**Background**
Divers who photograph with a digital SLR need an underwater camera housing that keeps it dry and lets them work it as on land. They load it on a boat's deck, change lens ports between dives and light with strobes. We are a small machine shop that mills and turns. Our injection moulding stops at walls of 4.5 mm.

**Goals**
- Watertight in seawater from the surface to 60 m.
- The diver can prove the seals before diving, and see any leak during the dive.
- Reach all 20 push keys, the two-stage release, two dials, two switches, the mode dial and the lens's zoom ring. The release and one rear key must work with the right hand on its handle.
- No control needs more than 25 N in air. Every push control returns at 60 m.
- Finder and 3-inch screen stay usable through a mask.
- Flash mode and compensation can be set and read under water.
- Loading, closing and port changes need no tools.

**Constraints**
- 400 a year.
- At most 400 mm wide, 240 mm high and 200 mm deep, with handles and strobe cord fitted.
- At most 3.5 kg in air, without camera.
- Camera and lens: up to 1.5 kg, 1/4-20 socket 27.5 mm ahead of the camera's back, lens axis 39.5 mm above its base, closest keys 8.4 mm apart, ISO 518 shoe.
- Existing ports: 93.8 mm spigot with a radial O-ring, 107 x 3 mm flange, up to 1 kg.
- Strobe arms: 9.525 mm grooved stems, released with one hand.
- Strobe cord: five poles, M16 x 1 collar of 23 mm diameter. It supplies 5 V and 60 mA. A 50 N tug must not turn its connector.
- A 1/4-20 accessory thread on top.
- Either handle takes 100 N sideways at its top.

The designer's answer:

**Six bar on a flat back**

At 60 m the water presses with 0.6 N/mm². The opening has to pass the whole camera, so the closing face is large: about 24,500 mm² inside its seal, which gives 24,500 x 0.6 = 15 kN. Latches cannot carry that, and need not. The water pushes the back on to the shell, so the plastic faces take the load and the latches only squeeze the ring near the surface.

The diver has to see a leak. An aluminium body would be stiff with thin walls, but it needs a separate window for the screen and an alarm for leaks. I choose clear polycarbonate for shell and back. Moulding the shell here is ruled out: its side panel spans about 104 x 117 mm, and at 4.5 mm, even with every edge held, it sees 0.36 x 0.6 x 104²/4.5² = 115 MPa. Polycarbonate yields near 62 MPa. So the shell is milled from a block, with 9.5 mm as the basic wall. The sides and floor thicken to 15 mm past the rim, which gives blind threads their depth. Inside corners are round for the cutter. Both clear pieces are annealed at 120 C against crazing, then polished.

The back is 17 mm thick, with a 5 mm spigot inside the rim. As a plain plate, 155 x 190 mm and 22 mm thick, it sees 0.38 x 0.6 x 155²/22² = 11 MPa. It also bows by 0.062 x 0.6 x 155⁴/(2300 x 22³) = 0.9 mm, and that settles where the camera goes.

**Where the camera stands**

Fixing the camera to the back would make loading easy, but it would then move and tilt with the bow, and the shell's levers and zoom drive would lose their places. I stand it on the shell's floor instead. An aluminium base is held by two sealed M5 screws, and a dovetail plate slides in from the rear and is drawn up by a thumb screw. A 3 mm fence on the plate keeps the camera square. The 15 N of camera and lens is a small load for this mount, about 1 MPa in a single M5 screw; position is what matters. The rubber tips of the buttons stand 1.5 mm from the keys, so the bow can use up most of that gap before a key is pressed unasked.

**Closing it by hand**

Screws round the rim would squeeze the ring evenly, but they need a tool and time on a wet deck. Three bought over-centre latches, one on top and one on each side, close it by hand. Rated at 500 N each, they give 1,500 N over a ring 578 mm long, or 2.6 N/mm, so the 4 mm ring is soft 50 Shore nitrile. It lies in a rebate 5.3 mm wide and 2.8 mm deep, which limits its squeeze to 30% when the faces meet. The latches alone should reach about 19%. At depth the back seats further and the bails go slack, so each stainless hook has a lip curled over its bail.

At the loose end of the latch and hook tolerances I would expect only 10% squeeze, with the seam standing 4 x 0.9 - 2.8 = 0.8 mm open. So each hook stands on a stainless shim, 0.4 mm thick as drawn. It is picked at assembly in steps of 0.1 mm, up to 1 mm, until the latched seam measures 4 x 0.81 - 2.8 = 0.44 mm.

**Twenty keys at 8.4 mm**

The closest keys fix the button's size. A 6.5 mm head in a 6.7 mm well leaves 1.7 mm of plastic between wells. The stem is 2.95 mm, so the water pushes it in with 6.8 mm² x 0.6 = 4.1 N. A spring of 0.7 mm wire gives about 8.2 N at rest and 14.1 N after the 2.5 mm stroke. A 6 mm stem would see 17 N of water; with 1.3 times that as preload and the same spring rate, it would end at 28 N, over the limit. Stems are turned in 316. One stem serves back and top, with a clip groove for each wall.

The nine turning controls that pass a wall use 4.95 mm ground 316 shafts in M10 x 1 glands of nickel-plated brass, each with a shaft seal and a face seal. Knobs, wheels and forks are turned 6061, anodised, with set screws on flats. The dial and switch controls lift clear while the camera slides in and the back closes. Two of the side levers turn back to the roof for the same reason.

The release lies only about 10 mm beside the main dial's axis, so a straight button's 10 mm sleeve would strike that dial's 15 mm gland. The release's lever turns a shaft whose bent arm reaches round to the sloping face of the grip. A cross pin in the gland's 3.3 mm notch allows 18 degrees, which moves the arm's end 4.7 mm. Whether both stages can be felt within that is to be tested. One rear key gets a cranked rod in a channel of the back, so that the right thumb can work it from the edge.

Zoom passes from a knob on the left through a 17-tooth pinion to an acetal gear, whose outer teeth meet the sleeve on the lens.

**Ports, strobes and handles**

Ports push into a 94 mm bore. A bayonet would need lugs that existing ports lack, so four moulded acetal locks slide 3 mm over the flange. A sprung pin drops 2 mm into the shell and must be lifted before its lock moves. An acetal cover closes the bore when no port is fitted.

A straight strobe socket would stand 29 mm behind the back, and its cord needs some 30 mm more to turn. With 147 mm from the back's face to the front knobs, that makes 206 mm. An elbow sends the cord upward and stands out only 26.5 mm, collar included. A dowel keeps it from turning.

The flash board carries ten lamps and two switches behind the clear back. I allow it 0.25 W, which is 50 mA at 5 V.

A bought coupling with a shut-off valve takes a hand pump. Holding a slight vacuum proves the seals while everything is still dry, which dunking cannot do. At 0.02 N/mm² it also pulls the back home with 24,500 x 0.02 = 490 N, and that help would be gone if the air were let in again before the dive. A card in the box therefore has to tell the diver to leave the vacuum in for the dive, and to let air in through the valve before opening.

The tray is sand cast in A356, drafted, with only its seats, the foot's underside and its holes machined. A 100 N push at a handle's top acts 155 mm above the thin neck beside the foot: 100 x 155/377 mm³ = 41 MPa. The handles are milled from 6061 bar. A clamp screw for the strobe arms would need two hands, so a sprung cross button drops a lip 2.2 mm into the stem's groove.

**Building it**

The shell comes first. Glands go in from outside, and the lever shafts with their arms go in through its open rear. The sequence is shutter and panel-light levers, zoom gear, dials, top buttons, then the focus lever. Valve, top mount, camera base and plate follow, then tray and handles, then cover and locks. The back is built on the bench with its controls, eyepiece, elbow and board, laid on, and latched. The shims under its hooks are then changed until the seam is right.

**Check against the brief**

- Watertight to 60 m: to be tested in a pressure tank, working each control. The shims should hold the latched squeeze on the main ring near 19% until water seats the back. The vacuum pulls the back home by itself, so it does not prove the latches.
- Strength at 60 m: to be tested. I estimate 40 MPa beside the back's crowded button wells, against 62 MPa at yield. This relies on the annealing, so the shop's routing has to list it as a step of its own before polishing, signed for on each piece. Yield is a short-term limit, so creep and repeated dives have to be worked out.
- Seals proved before diving: will be met for a dive with the vacuum left in, once a pump with a gauge, not in the model yet, shows it holding. The main ring then goes under as it was tested, and each metre of water presses the back on with another 24,500 x 0.01 = 245 N. Missed for a dive without the vacuum, as the latches' own squeeze on the ring is then unproved. Leaks visible: met, through the clear walls.
- Reach of all controls: each has its drive. The reach from the right handle and the gaps at 60 m are to be tested; I estimate that the worst falls from 1.5 mm to about 0.15 mm after an hour, and to about 0.1 mm with the vacuum left in, which adds 1.35 x 0.02/0.6 = 0.045 mm of bow. The tolerances of stems and camera must still be summed against that 0.1 mm.
- 25 N: to be tested. The button spring peaks at 14.1 N, before seal friction and the key.
- Return at 60 m: missed for the focus and panel-light levers, which have no spring and are turned back by hand. Each shaft must get a spring that turns its arm back to the roof, where the camera can pass; its torque has to beat the seal's friction and stay within the 25 N, which is still to be worked out. The buttons have 8.2 N against 4.1 N of water; seal friction and the release's return are to be tested.
- Finder and screen: the back is clear over the screen, and a two-lens eyepiece serves the finder. To be tested with a mask.
- Flash setting and 60 mA: 50 mA budgeted, to be tested.
- No tools: met for closing and ports. Missed for loading, as the camera screw's sunk head is turned with a coin. A head that wet fingers can turn, and that still clears the base when the plate slides in, has to be worked out, together with the plate's recess for it.
- Size: met, at 348 x 216 x 174 mm, within 400 x 240 x 200 mm.
- Mass: missed, at an estimated 4.4 kg against 3.5 kg. Both handles together weigh only about 0.5 kg, so hollowing them would not close the gap. I keep the thick walls, so the buyer has to answer: may it weigh 4.4 kg in air, or does the 3.5 kg come before clear walls?
- Camera, port, cord and 1/4-20 interfaces: met. The camera's socket sits 68 - 40.5 = 27.5 mm ahead of its back and its lens axis 83 - 43.5 = 39.5 mm above its base; the 93.8 mm spigot enters a 94 mm bore, and the cord's socket has five poles and M16 x 1. A 1 kg port hanging from one lock puts about 10 MPa in it, against some 65 MPa at yield.
- Strobe arms: the 9.525 mm stem enters a 9.6 mm bore, but its groove has to be measured against the 3 mm lip, and release with one hand tested.
- 50 N cord tug: to be tested. At 40 mm it puts 206 N on the 3 mm dowel. That is 29 MPa in shear, but it also bends the dowel across the 1.2 mm gap under the elbow's hexagon. It presses on its hole in the back with 206/(3 x 5.8) = 12 MPa on average; the peak at the mouth is still to be calculated.
- 100 N on a handle: met, at 41 MPa in the neck, against some 80 MPa at yield as cast. The handle's M6 screw sees about 1 kN, against over 7 kN at yield, and the tray's M5 screws about 130 N, under 1 MPa on their threads in the plastic.
- 400 a year: not shown; the machine hours for each housing are needed first.

One limit passes to the lens: the zoom gear's crown teeth should yield at about 0.33 Nm on the knob, so the lens's sleeve has to slip before that.

**Two levers that stay pressed, and 0.9 kg too much**

The model below still lacks the two lever springs, a camera screw that fingers can turn and the pump with its gauge. All of them hold up the housing's release, and so does the buyer's answer on mass.

design.py (build123d, millimetres) builds the pieces and their assembly, and ends with product, the parts list, where each made piece names the folder of its shop programs. Its other words: bodies: what moves as one, the first standing still; joins: how the copies of a body hold; joints: a tree, each at 0 in the pose drawn; flexible: thin and springy; stops: copies that meet at the end of a range; couples: gears, screws, belts and cables; followers: pushed along until they touch; springs: their two ends; cables: drawn only; order: each copy with the way it comes from, and how far; show: about six seconds of the product at work; pushed: stays until it is moved on; bends: pressed aside as the other moves; carries: the load of its use; yearly: how many are made in a year; spec: the ratings, loads, sizes and flows of such a product. Part 1 of 3:

FILE: design.py
"""Underwater housing for a digital SLR, rated to 60 m. The back's outer face is y = 0 and the lens looks along +y."""
import math
from functools import cache

from build123d import *


# Case
SEAM, BACK_T, BAND, INNER_FRONT, FRONT, WALL = 17, 22, 32, 120.5, 134, 9.5  # depths
FLOOR, WAIST, SHOULDER, PEAK = 10, 88, 152, 175
HALF_FLOOR, HALF_WAIST, HALF_SHOULDER, HALF_PEAK, HALF_HUMP = 90.5, 100, 92.5, 20, 29
LENS_X, LENS_Z = -16, 83
TAPER, FRONT_EDGE = 2.5, 8
RAMPS, RAMP_LEAD = [(BAND, 0, 0), (46, 0.5, 0), (60, 1, 0), (76, 1, 0), (90, 1, 0.5), (104, 1, 1)], 3.2  # the roof falls to a deck, first right of the hump and then left of it
CORNER_R, FLOOR_R = 11.5, 4  # such shells are moulded, but this shop moulds PC only to 4.5 thick: it is milled, with round inside corners, and polished
PAD = 5.5  # past the rim, the floor, the sides and the peak thicken inward for their threads
CORD, REBATE_IN, REBATE_DEEP, SPIGOT_IN, BACK_EDGE = 4, 4.5, 2.8, 9.8, 3  # the latches squeeze the ring by 19%, the water by 29%

# Port and its locks
PORT_D, PORT_FACE, FLANGE_D, FLANGE_T = 94, 130, 107, 3
COVER_SPIGOT, COVER_CORD, COVER_GROOVE_D, COVER_SEAL_Z, PORT_LEAD = 9, 2.5, 89.8, -5.3, 2
COVER_NECK_D, COVER_RIM_D, COVER_RIM_Z, COVER_CROWN = 86, 96, 9, 12.5
LOCK_ANGLES, LOCK_SCREW_R, LOCK_LAP, LOCK_TRAVEL = (45, 135, 225, 315), 66, 3, 4
LOCK_W, LOCK_T, POST_X, POST_D, POST_H, LOCK_KNOB_H = 14, 3, 13, 11, 9, 5
CATCH_D, CATCH_STEM_D, CATCH_DEEP, CATCH_LIFT, CATCH_SPRING_Z, CATCH_SPRING_L, CATCH_SPRING_D, CATCH_WIRE = 6, 4, 2, 2.4, 2, 5.5, 5.6, 0.4

# Push buttons: z = 0 is the floor that the washer lies on
KEYS_X, KEYS_Z, KEYS_PITCH = 35, 72, 8.4
BACK_BUTTONS = [(-58.5, 118.5), (-48, 118.5), (50, 121), (60, 118), (26.5, 102), (28.5, 91.5), (26, 54.5),
                *[(KEYS_X + i * KEYS_PITCH, KEYS_Z + k * KEYS_PITCH) for i, k in ((0, 0), (-1, 0), (1, 0), (0, 1), (0, -1))]]
MODE_BUTTONS = [(29.5, 34), (39, 34)]
TOP_BUTTONS = [*[(19 + 11.2 * i, 81) for i in range(4)], (33, 99)]
HEAD_D, COLLAR_D, STEM_D, STROKE = 6.5, 4, 2.95, 2.5
WELL_D, WELL_DEEP, SEAL_D, SEAL_DEEP, SEAL_LEAD, STEM_HOLE = 6.7, 17, 5.4, 2, 0.2, 3.1
WASHER_T, SPRING_D, SPRING_WIRE, SPRING_L, HEAD_TOP, STEM_END = 0.5, 6, 0.7, 10, 22, -20
CLIP_D, CLIP_GROOVE, CLIP_BACK, CLIP_TOP = 2.3, 0.65, WELL_DEEP - BACK_T, -13  # grooves for DIN 6799 2.3
SLEEVE_D, SLEEVE_H, SLEEVE_FLOOR, SLEEVE_M, SLEEVE_STEP_D, SLEEVE_STEP_H, DECK = 10, 16.5, 4, 6, 7.5, 0.8, 148
SLEEVE_SLOT_W, SLEEVE_SLOT_DEEP = 1.5, 2  # for the driver that seats it
TIP_D, TIP_L, TIP_GRIP = 5.5, 8, 6

# Glands and what turns in them: z = 0 is the seat on the wall
GLAND_M, GLAND_AF, GLAND_H, GLAND_L, STEP_D, STEP_H, NECK_D, SPOT_D = 10, 15, 6.2, 16, 12, 1.2, 8.6, 20
BORE_D, SHAFT_D, SHAFT_L, SHAFT_SEAL_Z, SHAFT_SEAL_D = 5, 4.95, 50, 3.7, 7.3
FLAT_L, FLAT_DEEP, KNOB_FLAT_Z = 5.5, 0.5, 35.6  # every set screw bears in a flat, which stays clear of the seal's track
SPANNER_HOLES = [Pos(x, 0, GLAND_H) for x in (-5.8, 5.8)]  # a pin spanner turns the glands that are sunk in the wall
PLAIN_D, NUT_T, NUT_SEAT = 10.1, 3, 17  # where a nut has room, it holds the fitting in a plain hole
BACK_DIALS, GLAND_WELL_D = [(-55.5, 136), (19, 135.5), (48, 59.5)], 18
MAIN_DIAL, MODE_DIAL, MODE_LEAN, ZOOM = (48.5, 96, DECK), (-61.7, 63, 160.5), 14, (-91.5, 102.8, 123)
PULLS = [8, 8, 9, 4, 4, 0.1]  # how far each control lifts clear of the camera
DECK_GLAND_L = 12  # short, so that the camera passes under the main dial's wheel
GLAND_LENGTHS = [GLAND_L] * 3 + [DECK_GLAND_L] + [GLAND_L] * 2
HUB_D, HUB_L, TYRE_CORD, TYRE_PROUD = 15, 10, 3, 0.6  # the tyre stands out past the wheel's end; pushed home, its face drives the camera's dial
TYRE_Z = TYRE_CORD / 2 - TYRE_PROUD - HUB_L
FORK_L, FORK_T, FORK_TAPER, FORK_W, FORK_DEEP = 13, 3, 15, 4, 5
CUP_D, CUP_L, CUP_BORE = 19.5, 15, 14
KNOB, MAIN_KNOB, MODE_KNOB = (15, 13, 0, 0), (15, 26, 11, 3), (18, 16.5, 2.5, 4)  # diameter, length, neck, and its control
KNOB_SET_Z, HUB_SET_Z, TRIM_CORD = [5, 5, 5, 13.5, 9.5, 12.7], -3, 2
ZOOM_D, ZOOM_L, ZOOM_GRIP, ZOOM_RINGS = 38, 32, 15.5, (20.5, 25.5)
MODULE, PINION_TEETH, CROWN_TEETH, SPUR_TEETH, GEAR_X, GEAR_T = 0.8, 17, 26, 34, -57, 3
PINION_HUB_D, PINION_HUB_L, PINION_L, BACKLASH = 11.4, 5.6, 10.6, 0.1
GEAR_Y = ZOOM[1] + MODULE * (PINION_TEETH / 2 + 1.25)

# Side levers: focus, panel light, shutter
LEVERS = [(89.5, 50, 135), (90, 91, 130), (93.2, 112, 104)]  # each seat is sunk until it is whole round its O-ring
SHUTTER_GLAND_L, NOTCH_W, NOTCH_DEEP, PIN_D, PIN_L, SOCKET_DEEP, THRUST_T = 23, 3.3, 2.5, 2, 14, 5, 0.5
KEY_AF, KEY_R, SHAFT_CLIP_D, SHAFT_CLIP_Z = 8.7, 2.6, 3.2, -GLAND_L - 0.1  # the clips are DIN 6799 3.2
PIN_Z = NOTCH_DEEP - SHUTTER_GLAND_L - PIN_D / 2
SWING = 2 * math.degrees(math.asin(NOTCH_W / NECK_D) - math.asin(PIN_D / NECK_D))
LEVER_TOP, FOCUS_END, LOCK_END, SHUTTER_END = 22, -33.5, -23.5, -29
LEVER_HUB_D, LEVER_HUB_L, SHUTTER_HUB_L, FINGER_Z, SHUTTER_FINGER_Z = 20, 20, 29, 11, 22
HUB_RINGS, SHUTTER_RINGS, LEVER_HUB_DEEP = (16,), (16.5, 26.5), LEVER_TOP - GLAND_H + 0.8
LEVER_FLAT_Z = GLAND_H + THRUST_T + FINGER_Z
FINGER_D, FINGER_L, FINGER_M, FINGER_STUD, FINGER_HOLE = 9, 22, 5, 6.5, 12
ARM_D, ARM_R = 3, 4.5
FOCUS_ARM = [(0, 0, FOCUS_END + SOCKET_DEEP), (0, 0, -38.5), (-13.5, 0, -42.5), (-13.5, -11, -46.5)]  # over the camera's shoulder and down behind its focus key
LOCK_ARM = [(0, 0, LOCK_END + SOCKET_DEEP), (0, 0, -28), (-11.5, 0, -28.5)]  # lies over the last key of the top row
SHUTTER_ARM = [(0, 0, SHUTTER_END + SOCKET_DEEP), (0, 0, -34.5), (1, 14, -34.5), (-5, 14, -41.5), (-5, 14, -50)]  # up in front of the grip, then in over the release
COIL_WIRE, COIL_R, COIL_PITCH, COIL_TURNS, COIL_LEAN, COIL_LEG, COIL_HOOK_R = 1, 5.75, 1.2, 3, 6, 21.8, 1.5

# Rear lever: x runs along its rod
REAR_AT, REAR_LEAN, ROD_D, CHANNEL_W = (28, 107.5), -10, 4, 4.2
REAR_BUTTON, REAR_BEND, REAR_HUB_X, REAR_HUB_D, REAR_HUB_L, ROD_R = (-11, 9.5), 9, 73.5, 18, 16, 6
REAR_HUB_BORE, REAR_HUB_DEEP, REAR_SET_Z = ROD_D + 0.1, 13, 3.4
REAR_ROD = [(REAR_HUB_X + REAR_HUB_DEEP - 1, 0, 0), (REAR_BEND, 0, 0), (REAR_BUTTON[0] - 2, REAR_BUTTON[1] + 1, 0)]
STRIP_X, STRIP_W, STRIP_T = (3.5, 68), 16.5, 2.5
STRIP_SCREWS = [(10, 5.3), (22.5, -5.3), (49.5, -5.3), (63, 5.3)]

# Eyepiece
EYE_Z, EYE_D, EYE_H, EYE_M, EYE_L = 124, 50, 12, 36, 20
EYE_STEP_D, EYE_SEAL_D, EYE_SEAL_DEEP, EYE_BORE = 38, 43, 1.6, 30
WINDOW_D, WINDOW_SEAT, WINDOW_EDGE, RING_M, RING_BORE, RING_H = 36, 1.5, 4.5, 42, 33, 6
EYE_NOTCH = 1.5  # barrel and ring are notched for a lens spanner
LENS_D, LENS_SEAT = 25, -18.5

# Screen frame and flash display
FRAME_AT, FRAME_W, FRAME_H, FRAME_RIM, FRAME_T = (-21, 83), 77, 55, 5, 5
BOARD_X, BOARD_LOW_X, BOARD_Z, BOARD_T, SPACER_L = (-76, 67), (-66, 55), (29, 34, 45.5), 2, 10
BOARD_SCREWS, BOARD_Y = [(-70.5, 39.5), (62.5, 39.5)], BACK_T + SPACER_L + BOARD_T
LAMPS, LAMP_Z = [-35.5 + 6.5 * k for k in range(10)], 34
SHOE_LEAD, STROBE_LEAD, PLUG_H, SWITCH_H = (-61, 37), (50, 37), 4, 1.9
BUMPER_T, OVERTRAVEL = 3, 0.8  # the switch takes 0.2 of it, the bumper and the board the rest
MODE_END = WELL_DEEP + STROKE + BUMPER_T + SWITCH_H - OVERTRAVEL - BACK_T - SPACER_L
SCALE_X, SCALE_Z, SCALE_H, SCALE_T, RECESS = (-43, 46), 43.5, 5, 0.8, 1

# Strobe bulkhead and vacuum valve
BULKHEAD, BULKHEAD_LEAN, PASSAGE_D = (79.5, 76), 14, 5
ELBOW_AF, ELBOW_D, ELBOW_H, ELBOW_L, ELBOW_FLAT, ELBOW_AXIS = 22, 18, 24, 26, 7.5, 15
ELBOW_PIN_R, ELBOW_PIN_L, ELBOW_PIN_IN, SOCKET_AF, SOCKET_FLAT_L = 9.7, 10, 3, 15, 6  # a dowel keeps the elbow from turning
SOCKET_D, SOCKET_H, SOCKET_L, CAP_M, CAP_THREAD, INSERT_D, INSERT_L = 17, 9, 6, 16, 8, 9, 9
CAP_D, CAP_GRIP, CAP_TOP_D, CAP_H = 23, 11.5, 15, 19.5
VALVE, ADAPTER_H, ADAPTER_L = (-94, 96, 75.5), 11, 18

# Latches and hooks: x runs rearward
LATCH_Z, PIVOT_X, PIVOT_Z, BAIL_X, BAIL_Z, BAR_X, BAR_Z = 49, -4, 5.2, -6, 5, 24.5, 2.6
LATCH_W, LATCH_T, LATCH_TAIL, BAIL_D, LATCH_SCREWS = 26, 1, -43, 2.5, (-12, -28)
HOOK_T, HOOK_R, HOOK_LEG, HOOK_SCREW, SHIM_T, LIP_W, LIP_OVER = 1.5, 2, 16, 10.5, 0.4, 19, 1.5  # the lip curls over the bail
LIP_X = SEAM - BAND + PIVOT_X + BAR_X - BAR_Z * math.sin(math.radians(TAPER)) - BAIL_D / 2 - 0.12 - SHIM_T  # the squeezed ring takes up the play

# Camera mount: it stands on the shell's floor, which stays level when the water bows the back
# The camera's rear keys and dial lie at CAMERA_BACK, its top keys at z 128.5 (the last at 126.5), the top of its main dial at z 123
# Its release lies at y 103, z 114, on a face of the grip that leans 40 degrees forward
BASE_W, BASE_Y, BASE_Z, BASE_SCREW_Y = 56, (51, 95), (FLOOR + WALL + PAD, 40), (63.5, 88)
BASE_SINK_D, BASE_SINK, BASE_SEAL_D, BASE_HOLE = 12.5, 3, 8.8, 5.1
DOVETAIL_W, DOVETAIL_H, PLATE_Y, PLATE_L, PLATE_T, FENCE = 40, 5, 68, 44, 3.5, 3
LUG_W, LUG_H, THUMB_Z, THUMB_DEEP = 14, 7.5, 31.5, 8
LUG_T = BASE_Y[0] - PLATE_Y + PLATE_L / 2
CAMERA_BACK = 40.5
PLATE_REAR = CAMERA_BACK - FENCE - PLATE_Y
CAMERA_M, CAMERA_HEAD_D, CAMERA_HEAD_H, CAMERA_SINK, CAMERA_NECK, CAMERA_SCREW_L = 6.35, 12, 5.8, 6, 3, 7  # 1/4-20 tripod thread, 4.5 proud, ISO 1222

# Top mount
MOUNT_Y, MOUNT_Z, MOUNT_W, MOUNT_H, MOUNT_SCREW_Y, MOUNT_SINK = 108, 170.5, 25, 11, 8.5, 5

# Tray and handles
TRAY_Y, TRAY_W, TRAY_SCREW_X, TRAY_SCREW_Y, TRAY_SINK, TRAY_DRAFT, STOCK = 58, 36, 40, 10, 4, 1.5, 2.5
FOOT_L, FOOT_REAR, FOOT_FRONT = 140, 28, 42
HANDLE_X, HANDLE_Z, BOSS_LOW, BOSS, BOSS_SINK = 156, 30.5, 12.5, (29, 38), 2
NECK_W = 52  # the arms are thinnest under the housing, and widen there
TRAY_ARM = [(60, 0.8, 9, NECK_W, 1.2), (78, 1.5, 9.5, NECK_W, 1.2), (93, 5.2, 20.5, TRAY_W + 2, 4.6), (132, BOSS_LOW, 27.5, TRAY_W, 4.5), (HANDLE_X, BOSS_LOW, 26.5, TRAY_W, 4.2)]  # x, underside, top, width, ridge
HANDLE_W, HANDLE_DEEP, HANDLE_R, HANDLE_H, HANDLE_BOW = 26, 34, 12, 130, 3.2
HANDLE_GROOVES, GROOVE_W, GROOVE_DEEP = (115, 121), 3, 1.6
MOUTH_D, MOUTH_DEEP, ARM_STEM_D, ARM_STEM_DEEP, DRAIN_D = 18, 8, 9.6, 54, 4  # takes a strobe arm's 3/8 inch stem, and drains between two bands
RELEASE_X, RELEASE_Z, RELEASE_D, RELEASE_OUT, DOWEL_HOLE, HANDLE_TAP = 1, 103.5, 13, 26, 2.98, 19
RELEASE_IN, RELEASE_PLAY, RELEASE_LIP, PLUG_FLOOR, RELEASE_SPRING_D, RELEASE_WIRE = 6.5, 0.2, 3, 15.5, 7, 0.7
RELEASE_HOLE = 10.2  # wider than the socket, so that the pressed button's lip stands clear of the arm's stem
KEEPER_Y, KEEPER_FOOT, KEEPER_L, KEEPER_GAP, KEEPER_SINK_D = 12.5, 5, 18, 0.4, 5.8  # the tips of two screws keep button and plug in
KEEPER_SINK = HANDLE_H - RELEASE_Z - KEEPER_FOOT - KEEPER_L
PEG_Y, PEG_DEEP = 11, 10  # a dowel beside its screw keeps the handle from turning
BANDS, BAND_Z, BAND_PITCH, BAND_H, BAND_T, BAND_GRIP = 5, 9, 19.6, 14.5, 2, 0.8

CUT = Mode.SUBTRACT
UP = (Align.CENTER, Align.CENTER, Align.MIN)


def tan(degrees):
    return math.tan(math.radians(degrees))


def seat(origin, out, x_dir):
    """A place on a wall, with z pointing out of it."""
    return Plane(origin, x_dir, out).location


def on_back(x, z, y=0):
    return seat((x, y, z), (0, -1, 0), (1, 0, 0))


def up(z):
    return Pos(0, 0, z)


def spin(angle):
    return Rot(0, 0, angle)


def radial(r, z):
    """A place at radius r on the +x side, with z pointing outward."""
    return Pos(r, 0, z) * Rot(0, 90, 0)


FLIP = Rot(180, 0, 0)
SIDE_SLOPE = (HALF_WAIST - HALF_FLOOR) / (WAIST - FLOOR)
EDGES = [seat((LENS_X, SEAM, PEAK), (0, 0, 1), (0, -1, 0)),
         *[seat((s * (HALF_FLOOR + (LATCH_Z - FLOOR) * SIDE_SLOPE), SEAM, LATCH_Z), (s, 0, -SIDE_SLOPE), (0, -1, 0)) for s in (-1, 1)]]
LATCHES = [edge * Pos(SEAM - BAND, 0, 0) * Rot(0, -TAPER, 0) * Pos(PIVOT_X, 0, 0) for edge in EDGES]
LATCH_HOLES = [at * Pos(x, 0, 0) for at in LATCHES for x in LATCH_SCREWS]
HOOK_HOLES = [edge * radial(SEAM, -HOOK_SCREW) for edge in EDGES]
PORT = seat((LENS_X, PORT_FACE, LENS_Z), (0, 1, 0), (1, 0, 0))
LOCKS = [PORT * spin(a) * Pos(LOCK_SCREW_R, 0, FLANGE_T) for a in LOCK_ANGLES]
CATCHES = [at * Pos(POST_X, 0, 0) for at in LOCKS]
REAR = on_back(*REAR_AT) * spin(REAR_LEAN)
REAR_AXIS = REAR * up(-CHANNEL_W / 2)
REAR_HUB = REAR_AXIS * radial(REAR_HUB_X, 0) * spin(90)
STRIP_HOLES = [REAR * Pos(*at) for at in STRIP_SCREWS]
SLEEVES = [Pos(x, y, DECK) for x, y in TOP_BUTTONS]
WELLS = [*[on_back(*at) for at in BACK_BUTTONS + MODE_BUTTONS], REAR * Pos(*REAR_BUTTON) * spin(-REAR_LEAN)]
STEMS = [at * up(SLEEVE_FLOOR) for at in SLEEVES] + [at * up(-WELL_DEEP) for at in WELLS]
DIALS = [*[on_back(x, z, GLAND_H) * spin(-90) for x, z in BACK_DIALS], Pos(MAIN_DIAL) * spin(90),
         Pos(MODE_DIAL) * Rot(0, -MODE_LEAN, 0) * spin(90), seat(ZOOM, (-1, 0, 0), (0, -1, 0))]
KNOBS = [at * up(GLAND_H) * spin(a) for at, a in zip(DIALS, (0, 0, 0, 90, -90, 0))]
HUBS = [at * up(-GLAND_H - length - pull) for at, length, pull in zip(KNOBS, GLAND_LENGTHS, PULLS)]
SIDES = [seat(at, (1, 0, 0), (0, 1, 0)) for at in LEVERS]
LEVER_SHAFTS = [at * spin(a) for at, a in zip(SIDES, (-10, 90, -90))]
SHUTTER = LEVER_SHAFTS[2]
SHUTTER_GLAND = SHUTTER * spin(SWING / 2)
LEVER_HUBS = [at * up(GLAND_H + THRUST_T) * spin(180) for at in LEVER_SHAFTS]
GEAR = on_back(GEAR_X, ZOOM[2], GEAR_Y)
GEAR_HOLE = on_back(GEAR_X, ZOOM[2], INNER_FRONT)
EYE = on_back(LENS_X, EYE_Z)
ELBOW = on_back(*BULKHEAD) * spin(90 - BULKHEAD_LEAN)
ELBOW_PIN = Pos(0, ELBOW_PIN_R, STEP_H) * FLIP
SOCKET = ELBOW * radial(ELBOW_FLAT, ELBOW_AXIS)
VALVE_SEAT = seat(VALVE, (-1, 0, 0), (0, -1, 0))
NUTTED = [(DIALS[3], 8), (SIDES[2], 11.2), (VALVE_SEAT, 13.2)]  # with the wall that each nut clamps
TAPPED = DIALS[4:] + SIDES[:2]  # these have no room for a nut, and are screwed into the thickened wall
BOARD_HOLES = [on_back(x, z, BACK_T) * FLIP for x, z in BOARD_SCREWS]
BASE_HOLES = [Pos(LENS_X, y, FLOOR) * FLIP for y in BASE_SCREW_Y]
PLATE = Pos(LENS_X, PLATE_Y, BASE_Z[1] - DOVETAIL_H)
THUMB_HOLE, LUG_HOLE = on_back(0, THUMB_Z, BASE_Y[0]), on_back(0, THUMB_Z - PLATE.position.Z, -PLATE_L / 2)
MOUNT = Pos(LENS_X, MOUNT_Y, MOUNT_Z)
MOUNT_HOLES = [MOUNT * Pos(0, y, 0) for y in (-MOUNT_SCREW_Y, MOUNT_SCREW_Y)]

TRAY_HOLES = [Pos(x, TRAY_Y + TRAY_SCREW_Y, FLOOR) * FLIP for x in (-TRAY_SCREW_X, TRAY_SCREW_X)]
FLATS, FLAT_R = [(Pos(36.5, 90.5, DECK), 47, 33), (MOUNT, 44, 32)], 7  # seats for the top controls and the top mount
SHELL_TAPS = [(LATCH_HOLES, 3, 8.5), ([GEAR_HOLE], 3, 9), (MOUNT_HOLES, 3, 7.5), (LOCKS, 4, 10.7), (TRAY_HOLES, 5, 12.4)]  # blind: thread, depth
BACK_TAPS = [(BOARD_HOLES, 3, 8.5), (HOOK_HOLES, 3, 8.5), (STRIP_HOLES, 2, 7)]
HANDLES = [Pos(s * HANDLE_X, TRAY_Y, HANDLE_Z) * spin(90 - 90 * s) for s in (-1, 1)]
PEGS = [at * Pos(0, PEG_Y, 0) for at in HANDLES]
KEEPER_HOLES = [Pos(RELEASE_X, y, HANDLE_H) for y in (-KEEPER_Y, KEEPER_Y)]
RELEASES = [on_back(s * (HANDLE_X + RELEASE_X), HANDLE_Z + RELEASE_Z, TRAY_Y) * spin(90) for s in (-1, 1)]


def rod(d, z0, z1, mode=Mode.ADD):
    """A cylinder on the z axis of the part being built."""
    with Locations(up(min(z0, z1))):
        Cylinder(d / 2, abs(z1 - z0), align=UP, mode=mode)

def holes(places, *steps):
    """Holes sunk from the places, each step a diameter and a depth."""
    for d, deep in steps:
        with Locations(*[at * up(-deep) for at in places]):
            Cylinder(d / 2, deep, align=UP, mode=CUT)


def lead_in(places, d, deep, angle=45):
    """Chamfers the mouths of holes."""
    with Locations(*[at * up(-deep) for at in places]):
        Cone(d / 2, d / 2 + deep * tan(angle), deep, align=UP, mode=CUT)


def rims(part, d, *heights):
    """The round edges of that diameter at those heights."""
    return [e for e in part.edges().filter_by(GeomType.CIRCLE)
            if abs(2 * e.radius - d) < 0.01 and any((e.arc_center - Vector(0, 0, z)).length < 0.01 for z in heights)]


def shape(*corners):
    """A face through corners (x, y) or (x, y, radius)."""
    with BuildSketch() as sketch:
        Polygon(*[c[:2] for c in corners], align=None)
        for c in corners:
            if len(c) > 2:
                fillet(sketch.vertices().sort_by_distance(c[:2])[0], c[2])
    return sketch.face()


def turned(*corners, mode=Mode.ADD):
    """Revolves corners (diameter, z) or (diameter, z, radius) about the z axis."""
    revolve(Plane.XZ * shape(*[(c[0] / 2, *c[1:]) for c in corners]), Axis.Z, mode=mode)


def hexagon(af, z0, z1):
    """A hexagon whose top corners are turned off."""
    with BuildPart() as nut:
        with BuildSketch(Plane.XY.offset(z0)):
            RegularPolygon(af / 2, 6, major_radius=False)
        extrude(amount=z1 - z0)
        turned((0, z0), (1.2 * af, z0), (1.2 * af, z1 - 0.1 * af * tan(30)), (af, z1), (0, z1), mode=Mode.INTERSECT)
    return nut.part


def bent(points, d, radius):
    """Round wire bent through the points."""
    with BuildPart() as wire:
        with BuildLine():
            path = FilletPolyline(*points, radius=radius)
        with BuildSketch(Plane(points[0], z_dir=Vector(points[1]) - Vector(points[0]))):
            Circle(d / 2)
        sweep(path=path)
    return wire.part


# ---------------------------------------------------------------- case

def outline(inset=0, floor=None, right_deck=0, left_deck=0, pad=0):
    """The case seen from behind. The roof on each side goes from one slope (0) to a deck beside the hump (1)."""
    def roof(s, deck):
        top = LENS_X + s * HALF_PEAK
        knee = Vector(top + 0.3 * (s * HALF_SHOULDER - top), PEAK - 0.3 * (PEAK - SHOULDER) - 0.2 - 1.2 * pad)
        knee += (Vector(LENS_X + s * HALF_HUMP, SHOULDER) - knee) * deck
        return [(top + 2 * s * deck, PEAK - pad, 21.5 - 5.5 * deck), (knee.X, knee.Y, -14 if deck else -60 if pad else -1200)]
    low = FLOOR if floor is None else floor - inset
    side = [(HALF_FLOOR + (low - FLOOR) * SIDE_SLOPE - pad, low, 22), (HALF_WAIST - pad, WAIST, 200), (HALF_SHOULDER - pad, SHOULDER, 21.5)]
    corners = [*side, *roof(1, right_deck)[::-1], *roof(-1, left_deck), *[(-x, z, r) for x, z, r in side[::-1]]]
    inward = [Vector(a[1] - b[1], b[0] - a[0]).normalized() for a, b in zip(corners, corners[1:] + corners[:1])]
    moves = [(a + b) * (inset / (1 + a.dot(b))) for a, b in zip(inward[-1:] + inward, inward)]
    return shape(*[(x + m.X, z + m.Y, max(r - inset, CORNER_R) if r > 0 else -r) for (x, z, r), m in zip(corners, moves)])


@cache
def hull(inside=False):
    """The shell's tapered body, or the room inside it."""
    sections = []
    for y, *decks in [(SEAM, 0, 0), *[(y - inside * RAMP_LEAD, *decks) for y, *decks in RAMPS], (INNER_FRONT if inside else FRONT, 1, 1)]:
        run, pad = max(y - BAND + inside * RAMP_LEAD, 0), PAD * inside * (y > BAND)
        sections.append(on_back(0, 0, y) * outline(inside * WALL + run * tan(TAPER), FLOOR + inside * WALL + pad, *decks, pad))
    with BuildPart() as body:
        loft(sections, ruled=True)
        fillet(body.edges().group_by(Axis.Y)[-1], FLOOR_R if inside else FRONT_EDGE)
    return body.part


def nut_seats():
    """Flats on the inside of the wall: each a section, and the y up to which it runs."""
    half = NUT_SEAT / 2 + CORNER_R
    for at, wall in NUTTED:
        middle, out = (at * up(-wall)).position, (at * up(1)).position - at.position
        section = shape((0, -half, CORNER_R), (0, half, CORNER_R), (-24, half, CORNER_R), (-24, -half, CORNER_R))
        yield seat((middle.X, BAND, middle.Z), (0, 1, 0), out) * section, middle.Y + NUT_SEAT / 2


def keyed_hole():
    """Takes the shutter gland by its two flats."""
    with BuildSketch(Plane(SHUTTER_GLAND)) as hole:
        RectangleRounded(PLAIN_D + 0.1, KEY_AF + 0.1, KEY_R)
    return hole.sketch.face()


def make_shell():
    spot_faced = DIALS[4:] + SIDES + [VALVE_SEAT]
    with BuildPart() as shell:
        add(hull())
        add(hull(True), mode=CUT)
        extrude(on_back(0, 0, SEAM) * outline(REBATE_IN), REBATE_DEEP, (0, 1, 0), mode=CUT)
        holes([PORT * up(5)], (FLANGE_D + 0.4, 5), (PORT_D, 15))
        lead_in([PORT], PORT_D, PORT_LEAD, 30)
        with Locations(*LOCKS):
            Box(80, LOCK_W + 0.4, 2, align=UP, mode=CUT)
        holes(CATCHES, (CATCH_D + 0.2, CATCH_DEEP + 0.5))
        for at, *size in FLATS:
            with BuildSketch(Plane(at)):
                RectangleRounded(*size, FLAT_R)
            extrude(amount=20, mode=CUT)
        holes([at * up(8) for at in spot_faced], (SPOT_D, 8))
        for face, y in nut_seats():
            extrude(face, y - BAND, (0, 1, 0), mode=CUT)
        holes(TAPPED, (GLAND_M, 20))
        holes([DIALS[3], VALVE_SEAT], (PLAIN_D, 16))
        extrude(keyed_hole(), -16, mode=CUT)
        holes(BASE_HOLES, (BASE_SINK_D, BASE_SINK), (BASE_SEAL_D, BASE_SINK + STEP_H), (BASE_HOLE, WALL + PAD + 1))
        holes(SLEEVES, (SLEEVE_M, 11))
        for places, *size in SHELL_TAPS:
            holes(places, size)
    return shell.part


def display_recess():
    """Frames the scale and the lamps, and leaves a seat for each spacer."""
    left, right, low, high = BOARD_X[0] - 2, BOARD_X[1] + 2, BOARD_Z[1] - 1, SCALE_Z + 4.5
    with BuildSketch(Plane(on_back(0, 0, BACK_T))) as recess:
        add(shape((left + 10, high, 3), (left + 10, low, 3), (-42, low, 3), (-42, 27.5, 2.5), (25, 27.5, 3), (25, 39, 3), (48, 39, 3), (48, low, 3), (right - 10.5, low, 3), (right - 10.5, high, 3)))
    return recess.sketch.face()


def rod_channels():
    """The rear lever's rod lies in the first; its crank dips into the second."""
    channels = []
    for a, b, wide, deep in ((REAR_ROD[1], (REAR_HUB_X, 0, 0), CHANNEL_W, CHANNEL_W), (*REAR_ROD[1:], ROD_D + 0.6, CHANNEL_W + STROKE + 1)):
        with BuildSketch(Plane(REAR)) as slot:
            SlotCenterPoint((Vector(a) + Vector(b)) / 2, b, wide)
        channels.append((slot.sketch.face(), deep))
    return channels


def make_back():
    with BuildPart() as back:
        extrude(on_back(0, 0) * outline(), SEAM, (0, 1, 0))
        fillet(back.edges().group_by(Axis.Y)[0], BACK_EDGE)
        extrude(on_back(0, 0, SEAM) * outline(SPIGOT_IN), BACK_T - SEAM, (0, 1, 0))
        extrude(display_recess(), RECESS, (0, -1, 0), mode=CUT)
        for face, deep in rod_channels():
            extrude(face, deep, (0, 1, 0), mode=CUT)
        holes(WELLS, (WELL_D, WELL_DEEP), (SEAL_D, WELL_DEEP + SEAL_DEEP), (STEM_HOLE, BACK_T))
        lead_in([at * up(-WELL_DEEP) for at in WELLS], SEAL_D, SEAL_LEAD)
        holes([on_back(*at) for at in BACK_DIALS], (GLAND_WELL_D, GLAND_H), (GLAND_M, BACK_T))
        holes([ELBOW], (PLAIN_D, BACK_T))
        holes([ELBOW * Pos(0, ELBOW_PIN_R, 0)], (3.1, ELBOW_PIN_L - ELBOW_PIN_IN))
        holes([EYE], (EYE_SEAL_D, EYE_SEAL_DEEP), (EYE_M, BACK_T))
        for places, *size in BACK_TAPS:
            holes(places, size)
    return back.part


def make_main_ring():
    path = outline(SPIGOT_IN - CORD / 2 + 0.4).outer_wire()
    with BuildPart() as ring:
        with BuildSketch(Plane(path @ 0, z_dir=path % 0)):
            Circle(CORD / 2)
        sweep(path=path)
    return ring.part


def make_hook():
    """Lies over the back's edge: z = 0 is that edge, x = SEAM the face that lies on the shim. Its lip curls over the bail, which goes slack at depth."""
    half, curl, top = HOOK_T / 2, LIP_X + HOOK_R, 1.5 * HOOK_T + 2 * HOOK_R
    with BuildPart() as hook:
        with BuildSketch(Plane.XZ):
            with BuildLine():
                FilletPolyline((SEAM + half, -HOOK_LEG), (SEAM + half, half), (curl, half), radius=HOOK_R + half)
                TangentArc((curl, half), (curl, top), tangent=(-1, 0))
                Line((curl, top), (curl + LIP_OVER, top))
            trace(line_width=HOOK_T)
        extrude(amount=LATCH_W / 2, both=True)
        with Locations(*[(LIP_X + 4 - 10, s * (LIP_W / 2 + 10), 0) for s in (-1, 1)]):
            Box(20, 20, 30, mode=CUT)
        fillet(hook.edges().filter_by(Axis.X).group_by(Axis.Z)[0], 1.5)
        holes([radial(SEAM + HOOK_T, -HOOK_SCREW)], (3.4, HOOK_T))
    return hook.part


def make_hook_shim():
    """z = 0 lies on the back. Its thickness is picked at assembly, to set the latched seam."""
    top, low, half = BACK_EDGE - HOOK_SCREW, HOOK_LEG - HOOK_SCREW, LATCH_W / 2
    with BuildPart() as shim:
        extrude(shape((top, -half), (low, -half, 1.5), (low, half, 1.5), (top, half)), SHIM_T, (0, 0, 1))
        holes([up(SHIM_T)], (3.4, SHIM_T))
    return shim.part


def make_latch_base():
    wide, ear = LATCH_W - 2 * BAIL_D - 4.3, 3.4
    with BuildPart() as base:
        with BuildSketch(Plane.XZ):
            add(shape((-ear, 0), (ear, 0), (ear, PIVOT_Z + ear, ear - 0.1), (-ear, PIVOT_Z + ear, ear - 0.1)))
        extrude(amount=wide / 2, both=True)
        Box(10, wide - 2 * LATCH_T, 20, align=UP, mode=CUT)
        extrude(shape((ear, -wide / 2), (ear, wide / 2), (-33, wide / 2, 5), (-33, -wide / 2, 5)), LATCH_T)
        holes([Pos(x, 0, LATCH_T) for x in LATCH_SCREWS], (3.2, LATCH_T))
        with Locations(up(PIVOT_Z) * Rot(90, 0, 0)):
            Cylinder(1.5, wide + 3.5)
            with Locations(up(wide / 2 + 1.55), up(-wide / 2 - 1.55)):
                Cylinder(2.2, 0.6)
    return base.part


def make_latch_lever():
    wide, top = LATCH_W - 2 * BAIL_D - 2, 2 * PIVOT_Z - 0.4
    with BuildPart() as lever:
        with BuildSketch(Plane.XZ):
            add(shape((4.8, top, 4.5), (0.75 * LATCH_TAIL, top), (0.75 * LATCH_TAIL, top - 3), (BAIL_X - 2, 0.4, 2), (4.8, 0.4, 4.5)))
        extrude(amount=wide / 2, both=True)
        with Locations(up(top - LATCH_T - 20), Pos(50, 0, 0)):
            Box(100, wide - 2 * LATCH_T, 20, align=UP, mode=CUT)
        with BuildSketch(Plane.XZ):  # finger tab
            Polygon((0.7 * LATCH_TAIL, top - LATCH_T), (0.7 * LATCH_TAIL, top), (0.85 * LATCH_TAIL, top), (LATCH_TAIL, top + 6),
                    (LATCH_TAIL - 0.7, top + 5.3), (0.86 * LATCH_TAIL, top - LATCH_T), align=None)
        extrude(amount=wide / 2, both=True)
        holes([Pos(x, 0, top) for x in LATCH_SCREWS], (6.2, LATCH_T))
        holes([Pos(0, wide, PIVOT_Z) * Rot(-90, 0, 0)], (3.1, 2 * wide))
        holes([Pos(BAIL_X, wide, BAIL_Z) * Rot(-90, 0, 0)], (BAIL_D + 0.1, 2 * wide))
    return lever.part


def make_latch_bail():
    y = (LATCH_W - BAIL_D) / 2
    half = [(BAIL_X, y - 3.3, BAIL_Z), (BAIL_X, y, BAIL_Z), (BAR_X, y, BAR_Z)]
    return bent([*half, *[(x, -y, z) for x, y, z in half[::-1]]], BAIL_D, 1.5)


def make_port_cover():
    """The fingers pull it out by the rim of its crown."""
    with BuildPart() as cover:
        turned((0, -COVER_SPIGOT), (PORT_D - 0.2, -COVER_SPIGOT), (PORT_D - 0.2, 0), (FLANGE_D, 0), (FLANGE_D, FLANGE_T), (COVER_NECK_D, FLANGE_T),
               (COVER_NECK_D, COVER_RIM_Z), (COVER_RIM_D, COVER_RIM_Z), (COVER_RIM_D, COVER_RIM_Z + 1.5), (COVER_NECK_D, COVER_CROWN), (0, COVER_CROWN))
        chamfer(rims(cover, PORT_D - 0.2, -COVER_SPIGOT), 0.8)
        chamfer(rims(cover, FLANGE_D, FLANGE_T), 0.5)  # lead-in for the locks
        groove(COVER_GROOVE_D, COVER_SEAL_Z, 3.4)
        rod(PORT_D - 20, -COVER_SPIGOT, 0, CUT)
    return cover.part


def catch_bore():
    """The room for the pin and its spring in a lock's post."""
    ceiling = CATCH_SPRING_Z + CATCH_SPRING_L
    with BuildPart() as bore:
        turned((0, 0), (CATCH_D + 0.35, 0), (CATCH_D + 0.2, ceiling), (CATCH_STEM_D + 0.2, ceiling), (CATCH_STEM_D + 0.2, POST_H), (0, POST_H))
    return Pos(POST_X, 0, 0) * bore.part


def make_port_lock():
    """Its screw stands at the origin when it is shut."""
    nose, tail = FLANGE_D / 2 - LOCK_LAP - LOCK_SCREW_R, POST_X + LOCK_W / 2
    with BuildPart() as lock:
        with BuildSketch():
            add(shape((nose, -LOCK_W / 2, 1), (tail, -LOCK_W / 2, 6.9), (tail, LOCK_W / 2, 6.9), (nose, LOCK_W / 2, 1)))
            SlotCenterPoint((-LOCK_TRAVEL / 2, 0), (-0.15, 0), 4.3, mode=CUT)
        extrude(amount=LOCK_T)
        with Locations((POST_X, 0, 0)):
            Cone(POST_D / 2, POST_D / 2 - POST_H * tan(1), POST_H, align=UP)
        add(catch_bore(), mode=CUT)
    return lock.part


def make_lock_pin():
    """Drops into a hole in the shell when the lock is shut, and must be lifted before the lock will slide."""
    stop, top = CATCH_SPRING_Z + CATCH_SPRING_L - CATCH_LIFT, POST_H + LOCK_KNOB_H
    with BuildPart() as pin:
        rod(CATCH_D, -CATCH_DEEP, CATCH_SPRING_Z)
        rod(CATCH_SPRING_D - 2 * CATCH_WIRE - 0.1, CATCH_SPRING_Z, stop)
        rod(CATCH_STEM_D, stop, POST_H)
        rod(3, POST_H, top)
        groove(2.3, POST_H + 0.65, 1.3)
        chamfer(rims(pin, CATCH_D, -CATCH_DEEP) + rims(pin, 3, top), 0.3)
    return pin.part


def make_lock_knob():
    with BuildPart() as knob:
        rod(POST_D - 1, 0, LOCK_KNOB_H)
        rod(POST_D + 1.5, LOCK_KNOB_H - 1.5, LOCK_KNOB_H)
        rod(3, 0, LOCK_KNOB_H, CUT)
    return knob.part


# ---------------------------------------------------------------- buttons

def groove(d, z, wide):
    """A groove down to diameter d, centred on z."""
    turned((d, z - wide / 2), (d + 20, z - wide / 2), (d + 20, z + wide / 2), (d, z + wide / 2), mode=CUT)


def make_button(top=HEAD_TOP, end=STEM_END, clips=(CLIP_BACK, CLIP_TOP), crown=1.2):
    """One stem serves the back and the top: the groove that takes the clip sets its reach."""
    under, stop = WASHER_T + SPRING_L, WASHER_T + STROKE
    with BuildPart() as button:
        turned((0, end), (STEM_D, end), (STEM_D, stop), (COLLAR_D, stop), (COLLAR_D, under), (HEAD_D, under), (HEAD_D, top, crown), (0, top))
        chamfer(rims(button, STEM_D, end), 0.4)
        for z in clips:
            groove(CLIP_D, z - CLIP_GROOVE / 2, CLIP_GROOVE)
    return button.part


def make_mode_button():
    return make_button(end=MODE_END, clips=(CLIP_BACK,))


def make_lever_button():
    return make_button(top=WELL_DEEP - CHANNEL_W / 2 - ROD_D / 2, clips=(CLIP_BACK,), crown=0.5)


def make_sleeve():
    end = SLEEVE_FLOOR + CLIP_TOP
    with BuildPart() as sleeve:
        rod(SLEEVE_D, SLEEVE_STEP_H, SLEEVE_H)
        rod(SLEEVE_STEP_D, 0, SLEEVE_STEP_H)
        rod(SLEEVE_M, end, 0)
        groove(SLEEVE_M - 1, -0.75, 1.5)
        chamfer(rims(sleeve, SLEEVE_D, SLEEVE_H) + rims(sleeve, SLEEVE_M, end), 0.5)
        holes([up(SLEEVE_H)], (WELL_D, SLEEVE_H - SLEEVE_FLOOR), (SEAL_D, SLEEVE_H - SLEEVE_FLOOR + SEAL_DEEP), (STEM_HOLE, SLEEVE_H - end))
        lead_in([up(SLEEVE_FLOOR)], SEAL_D, SEAL_LEAD)
        with Locations(up(SLEEVE_H - SLEEVE_SLOT_DEEP)):
            Box(SLEEVE_D + 2, SLEEVE_SLOT_W, SLEEVE_SLOT_DEEP, align=UP, mode=CUT)
    return sleeve.part


def make_tip():
    """z = 0 is the end of the stem that it is pushed on."""
    with BuildPart() as tip:
        turned((0, TIP_GRIP - TIP_L), (TIP_D, TIP_GRIP - TIP_L, 1.5), (TIP_D, TIP_GRIP), (0, TIP_GRIP))
        rod(STEM_D - 0.2, 0, TIP_GRIP, CUT)
    return tip.part

def make_tube(outer, bore, length):
    """Washers, spacers and coil springs."""
    with BuildPart() as tube:
        rod(outer, 0, length)
        rod(bore, 0, length, CUT)
    return tube.part


# ---------------------------------------------------------------- dials and levers

def threaded_stem(length):
    """M10 x 1 below a step that sets the squeeze of the O-ring round it."""
    turned((0, STEP_H), (STEP_D, STEP_H), (STEP_D, 0), (GLAND_M, 0), (GLAND_M, 0.7 - length), (NECK_D, -length), (0, -length))
    groove(NECK_D, -0.8, 1.6)


def gland_body(length, neck=0):
    with BuildPart() as gland:
        add(hexagon(GLAND_AF, STEP_H, GLAND_H))
        threaded_stem(length - neck)
        rod(NECK_D, -length, 0)
        rod(BORE_D, -length, GLAND_H, CUT)
        rod(SHAFT_SEAL_D, SHAFT_SEAL_Z - 1, SHAFT_SEAL_Z + 1, CUT)
    return gland.part


def make_gland():
    with BuildPart() as gland:
        add(gland_body(GLAND_L))
        holes(SPANNER_HOLES, (2, 2.5))
    return gland.part


def make_deck_gland():
    return gland_body(DECK_GLAND_L)


def make_shutter_gland():
    """Its notch stops the cross pin both ways, and two flats on its thread lead that torque into the wall."""
    with BuildPart() as gland:
        add(gland_body(SHUTTER_GLAND_L, 3))
        with Locations(up(-SHUTTER_GLAND_L)):
            Box(GLAND_M, NOTCH_W, NOTCH_DEEP, align=UP, mode=CUT)
            with Locations(*[(0, s * (KEY_AF / 2 + 1)) for s in (-1, 1)]):
                Box(GLAND_M, 2, SHUTTER_GLAND_L - 1, align=UP, mode=CUT)
    return gland.part


def shaft_blank(top, end, d=SHAFT_D):
    with BuildPart() as shaft:
        rod(d, end, top)
        chamfer(rims(shaft, d, end, top), 0.4)
    return shaft.part


def screw_flats(places, d=SHAFT_D):
    """A flat on the +x side of a rod at each place."""
    with Locations(*[at * radial(d / 2 - FLAT_DEEP, 0) for at in places]):
        Box(FLAT_L, d, 2, align=UP, mode=CUT)

def make_shaft():
    """z = 0 is the top of the hub inside."""
    with BuildPart() as shaft:
        add(shaft_blank(SHAFT_L - HUB_L, -HUB_L))
        screw_flats([up(HUB_SET_Z), up(KNOB_FLAT_Z)])
    return shaft.part


def lever_shaft(end, d=SHAFT_D, clip=True):
    """With a socket for its arm, and a groove for the clip that keeps it in line with its key."""
    with BuildPart() as shaft:
        add(shaft_blank(LEVER_TOP, end, d))
        rod(ARM_D + 0.05, end, end + SOCKET_DEEP, CUT)
        if clip:
            groove(SHAFT_CLIP_D, SHAFT_CLIP_Z - CLIP_GROOVE / 2, CLIP_GROOVE)
    return shaft.part


def make_lock_shaft(end=LOCK_END, clip=True):
    with BuildPart() as shaft:
        add(lever_shaft(end, clip=clip))
        screw_flats([up(LEVER_FLAT_Z)])
    return shaft.part


def make_focus_shaft():
    return make_lock_shaft(FOCUS_END)


def make_shutter_shaft():
    with BuildPart() as shaft:
        add(make_lock_shaft(SHUTTER_END, clip=False))
        holes([radial(SHAFT_D, PIN_Z)], (PIN_D - 0.02, 2 * SHAFT_D))
    return shaft.part


def make_knob(sizes=KNOB):
    """z = 0 bears on the gland. The grip is knurled, and a long neck is ribbed."""
    d, length, neck, k = sizes
    with BuildPart() as knob:
        rod(d, neck, length)
        chamfer(rims(knob, d, length), 0.7)
        if neck:
            rod(13, 0, neck)
        for z in range(4, int(neck) - 2, 4):
            groove(10.5, z, 2)
        rod(BORE_D, 0, knob_bore(k), CUT)
        holes([radial(d / 2, KNOB_SET_Z[k])], (4, d / 2))
    return knob.part


def knob_bore(k):
    return SHAFT_L - HUB_L - PULLS[k] - GLAND_LENGTHS[k] - GLAND_H + 0.8


def make_main_knob():
    return make_knob(MAIN_KNOB)


def make_mode_knob():
    return make_knob(MODE_KNOB)


def make_zoom_knob():
    with BuildPart() as knob:
        turned((0, 0), (19.5, 0), (19.5, 7.5), (25, 10), (25, ZOOM_GRIP), (ZOOM_D, ZOOM_GRIP), (ZOOM_D, ZOOM_L), (0, ZOOM_L))
        chamfer(rims(knob, ZOOM_D, ZOOM_GRIP, ZOOM_L), 1.2)
        for z in ZOOM_RINGS:
            groove(ZOOM_D - 2 * TRIM_CORD, z, TRIM_CORD + 0.5)
        rod(BORE_D, 0, knob_bore(5), CUT)
        holes([radial(13, KNOB_SET_Z[5])], (4, 13))
    return knob.part


def make_hub():
    with BuildPart() as hub:
        rod(HUB_D, -HUB_L, 0)
        rod(BORE_D, -HUB_L, 0, CUT)
        holes([radial(HUB_D / 2, HUB_SET_Z)], (4, HUB_D / 2))
    return hub.part


def make_dial_wheel():
    with BuildPart() as wheel:
        add(make_hub())
        with Locations(up(TYRE_Z)):
            Torus(HUB_D / 2, TYRE_CORD / 2, mode=CUT)
    return wheel.part


def fork_outline():
    root = Vector(0, HUB_D / 2).rotate(Axis.Z, -FORK_TAPER)
    end = root.Y - (FORK_L - root.X) * tan(FORK_TAPER)
    with BuildSketch() as outline:
        Circle(HUB_D / 2)
        add(shape((root.X, -root.Y), (FORK_L, -end, 1), (FORK_L, end, 1), (root.X, root.Y)))
    return outline.sketch.face()


def make_switch_fork():
    """Its arm hangs down behind the camera and straddles the tab of a switch."""
    with BuildPart() as fork:
        with BuildSketch(Plane.XY.offset(-HUB_L)):
            add(fork_outline())
            Circle(BORE_D / 2, mode=CUT)
            with Locations((FORK_L, 0)):
                SlotOverall(2 * FORK_DEEP, FORK_W, mode=CUT)
        extrude(amount=FORK_T)
        add(make_hub())
    return fork.part


def make_dial_cup():
    """Stretched over a dial wheel; pushed down and turned, its rim drives the camera's mode dial."""
    with BuildPart() as cup:
        turned((CUP_BORE, 0), (CUP_D, 0), (CUP_D, -CUP_L), (HUB_D + 1, -CUP_L), (CUP_BORE, -HUB_L - 1))
    return cup.part


def spur(teeth):
    """Involute teeth of 20 degrees, one of them on the x axis."""
    pitch = MODULE * teeth / 2
    base, root, tip = pitch * math.cos(math.radians(20)), pitch - 1.25 * MODULE, pitch + MODULE

    def flank(r, side, k):
        roll = math.acos(min(base / r, 1))
        half = (math.pi * MODULE / 2 - BACKLASH) / 2 / pitch + tan(20) - math.radians(20) - math.tan(roll) + roll
        return Vector(r, 0).rotate(Axis.Z, 360 * k / teeth + side * math.degrees(half))
    with BuildSketch() as sketch:
        with BuildLine():
            for k in range(teeth):
                for side in (-1, 1):
                    ThreePointArc(*[flank(r, side, k) for r in (root, pitch, tip)])
                Line(flank(tip, -1, k), flank(tip, 1, k))
                Line(flank(root, 1, k), flank(root, -1, k + 1))
        make_face()
    return sketch.face()


def make_pinion():
    with BuildPart() as pinion:
        extrude(up(-PINION_L) * spur(PINION_TEETH), PINION_L - PINION_HUB_L, (0, 0, 1))
        rod(PINION_HUB_D, -PINION_HUB_L, 0)
        rod(BORE_D, -PINION_L, 0, CUT)
        holes([radial(PINION_HUB_D / 2, -PINION_HUB_L / 2)], (3, PINION_HUB_D / 2))
    return pinion.part


def make_zoom_gear():
    """The pinion drives its crown teeth. Its spur teeth mate with a module 0.8 zoom sleeve, which goes with the lens and its port."""
    half, high = math.pi * MODULE / 4 - 0.15, 2.1 * MODULE
    root, tip = half + 1.25 * MODULE * tan(20), half - 0.85 * MODULE * tan(20)
    with BuildPart() as gear:
        extrude(spur(SPUR_TEETH), GEAR_T, (0, 0, -1))
        turned((0, 0), (11, 0), (10.7, 0.2 - SPACER_L), (0, 0.2 - SPACER_L))
        for k in range(CROWN_TEETH):
            plane = spin(360 * k / CROWN_TEETH) * Plane.YZ.offset(MODULE * CROWN_TEETH / 2 - 0.8).location
            extrude(plane * shape((-root, 0), (root, 0), (tip, high), (-tip, high)), 2)
        turned((0, 0), (6.2, 0), (6.4, -SPACER_L), (0, -SPACER_L), mode=CUT)
    return gear.part


def make_lever_hub(d=LEVER_HUB_D, length=LEVER_HUB_L, bore=BORE_D, deep=LEVER_HUB_DEEP, rings=HUB_RINGS, finger=FINGER_Z, screw=FINGER_Z):
    """Knurled. The set screw stands opposite the finger."""
    with BuildPart() as hub:
        rod(d, 0, length)
        chamfer(rims(hub, d, length), 1)
        for z in rings:
            groove(d - 2 * TRIM_CORD, z, TRIM_CORD)
        rod(bore, 0, deep, CUT)
        holes([radial(d / 2, finger)], (FINGER_M, FINGER_HOLE))
        holes([spin(180) * radial(d / 2, screw)], (4, d / 2))
    return hub.part


def make_shutter_hub():
    return make_lever_hub(length=SHUTTER_HUB_L, rings=SHUTTER_RINGS, finger=SHUTTER_FINGER_Z)


def make_rear_hub():
    return make_lever_hub(REAR_HUB_D, REAR_HUB_L, REAR_HUB_BORE, REAR_HUB_DEEP, (), REAR_HUB_L / 2, REAR_SET_Z)


def make_finger():
    with BuildPart() as finger:
        turned((0, -FINGER_STUD), (FINGER_M, -FINGER_STUD), (FINGER_M, 0), (FINGER_D, 0), (FINGER_D, FINGER_L, 4), (0, FINGER_L))
        chamfer(rims(finger, FINGER_M, -FINGER_STUD), 0.5)
        groove(FINGER_M - 1.1, -0.75, 1.5)
    return finger.part


def make_focus_arm():
    return bent(FOCUS_ARM, ARM_D, ARM_R)


def make_lock_arm():
    return bent(LOCK_ARM, ARM_D, ARM_R)


def make_shutter_arm():
    return bent(SHUTTER_ARM, ARM_D, ARM_R)


def arm_tip(points):
    return Plane(points[-1], z_dir=Vector(points[-2]) - Vector(points[-1])).location


def shutter_spring_path():
    """A leg against the front wall, the coils round the gland, a hook over the cross pin."""
    height = COIL_PITCH * (COIL_TURNS + (90 - COIL_LEAN) / 360)
    coil = up(PIN_Z + COIL_HOOK_R) * spin(90) * Edge.make_helix(COIL_PITCH, height, COIL_R, lefthand=True)
    with BuildLine() as line:
        hook = TangentArc(coil @ 0, coil @ 0 + Vector(-COIL_HOOK_R, 0, -COIL_HOOK_R), tangent=-(coil % 0))
        Line(hook @ 1, hook @ 1 + hook % 1 * 2)
        add(coil)
        Line(coil @ 1, coil @ 1 + Vector(0, -COIL_LEG).rotate(Axis.Z, COIL_LEAN))
    return line.wire()


def make_shutter_spring():
    path = shutter_spring_path()
    with BuildPart() as spring:
        with BuildSketch(Plane(path @ 0, z_dir=path % 0)):
            Circle(COIL_WIRE / 2)
        sweep(path=path, is_frenet=True)
    return spring.part


def make_rear_rod():
    with BuildPart() as crank:
        add(bent(REAR_ROD, ROD_D, ROD_R))
        screw_flats([radial(REAR_HUB_X + REAR_SET_Z, 0) * spin(-90)], ROD_D)
    return crank.part


def make_cover_strip():
    with BuildPart() as strip:
        with BuildSketch():
            with Locations((sum(STRIP_X) / 2, 0)):
                RectangleRounded(STRIP_X[1] - STRIP_X[0], STRIP_W, 3)
            with Locations(*STRIP_SCREWS):
                Circle(1.1, mode=CUT)
        extrude(amount=STRIP_T)
    return strip.part
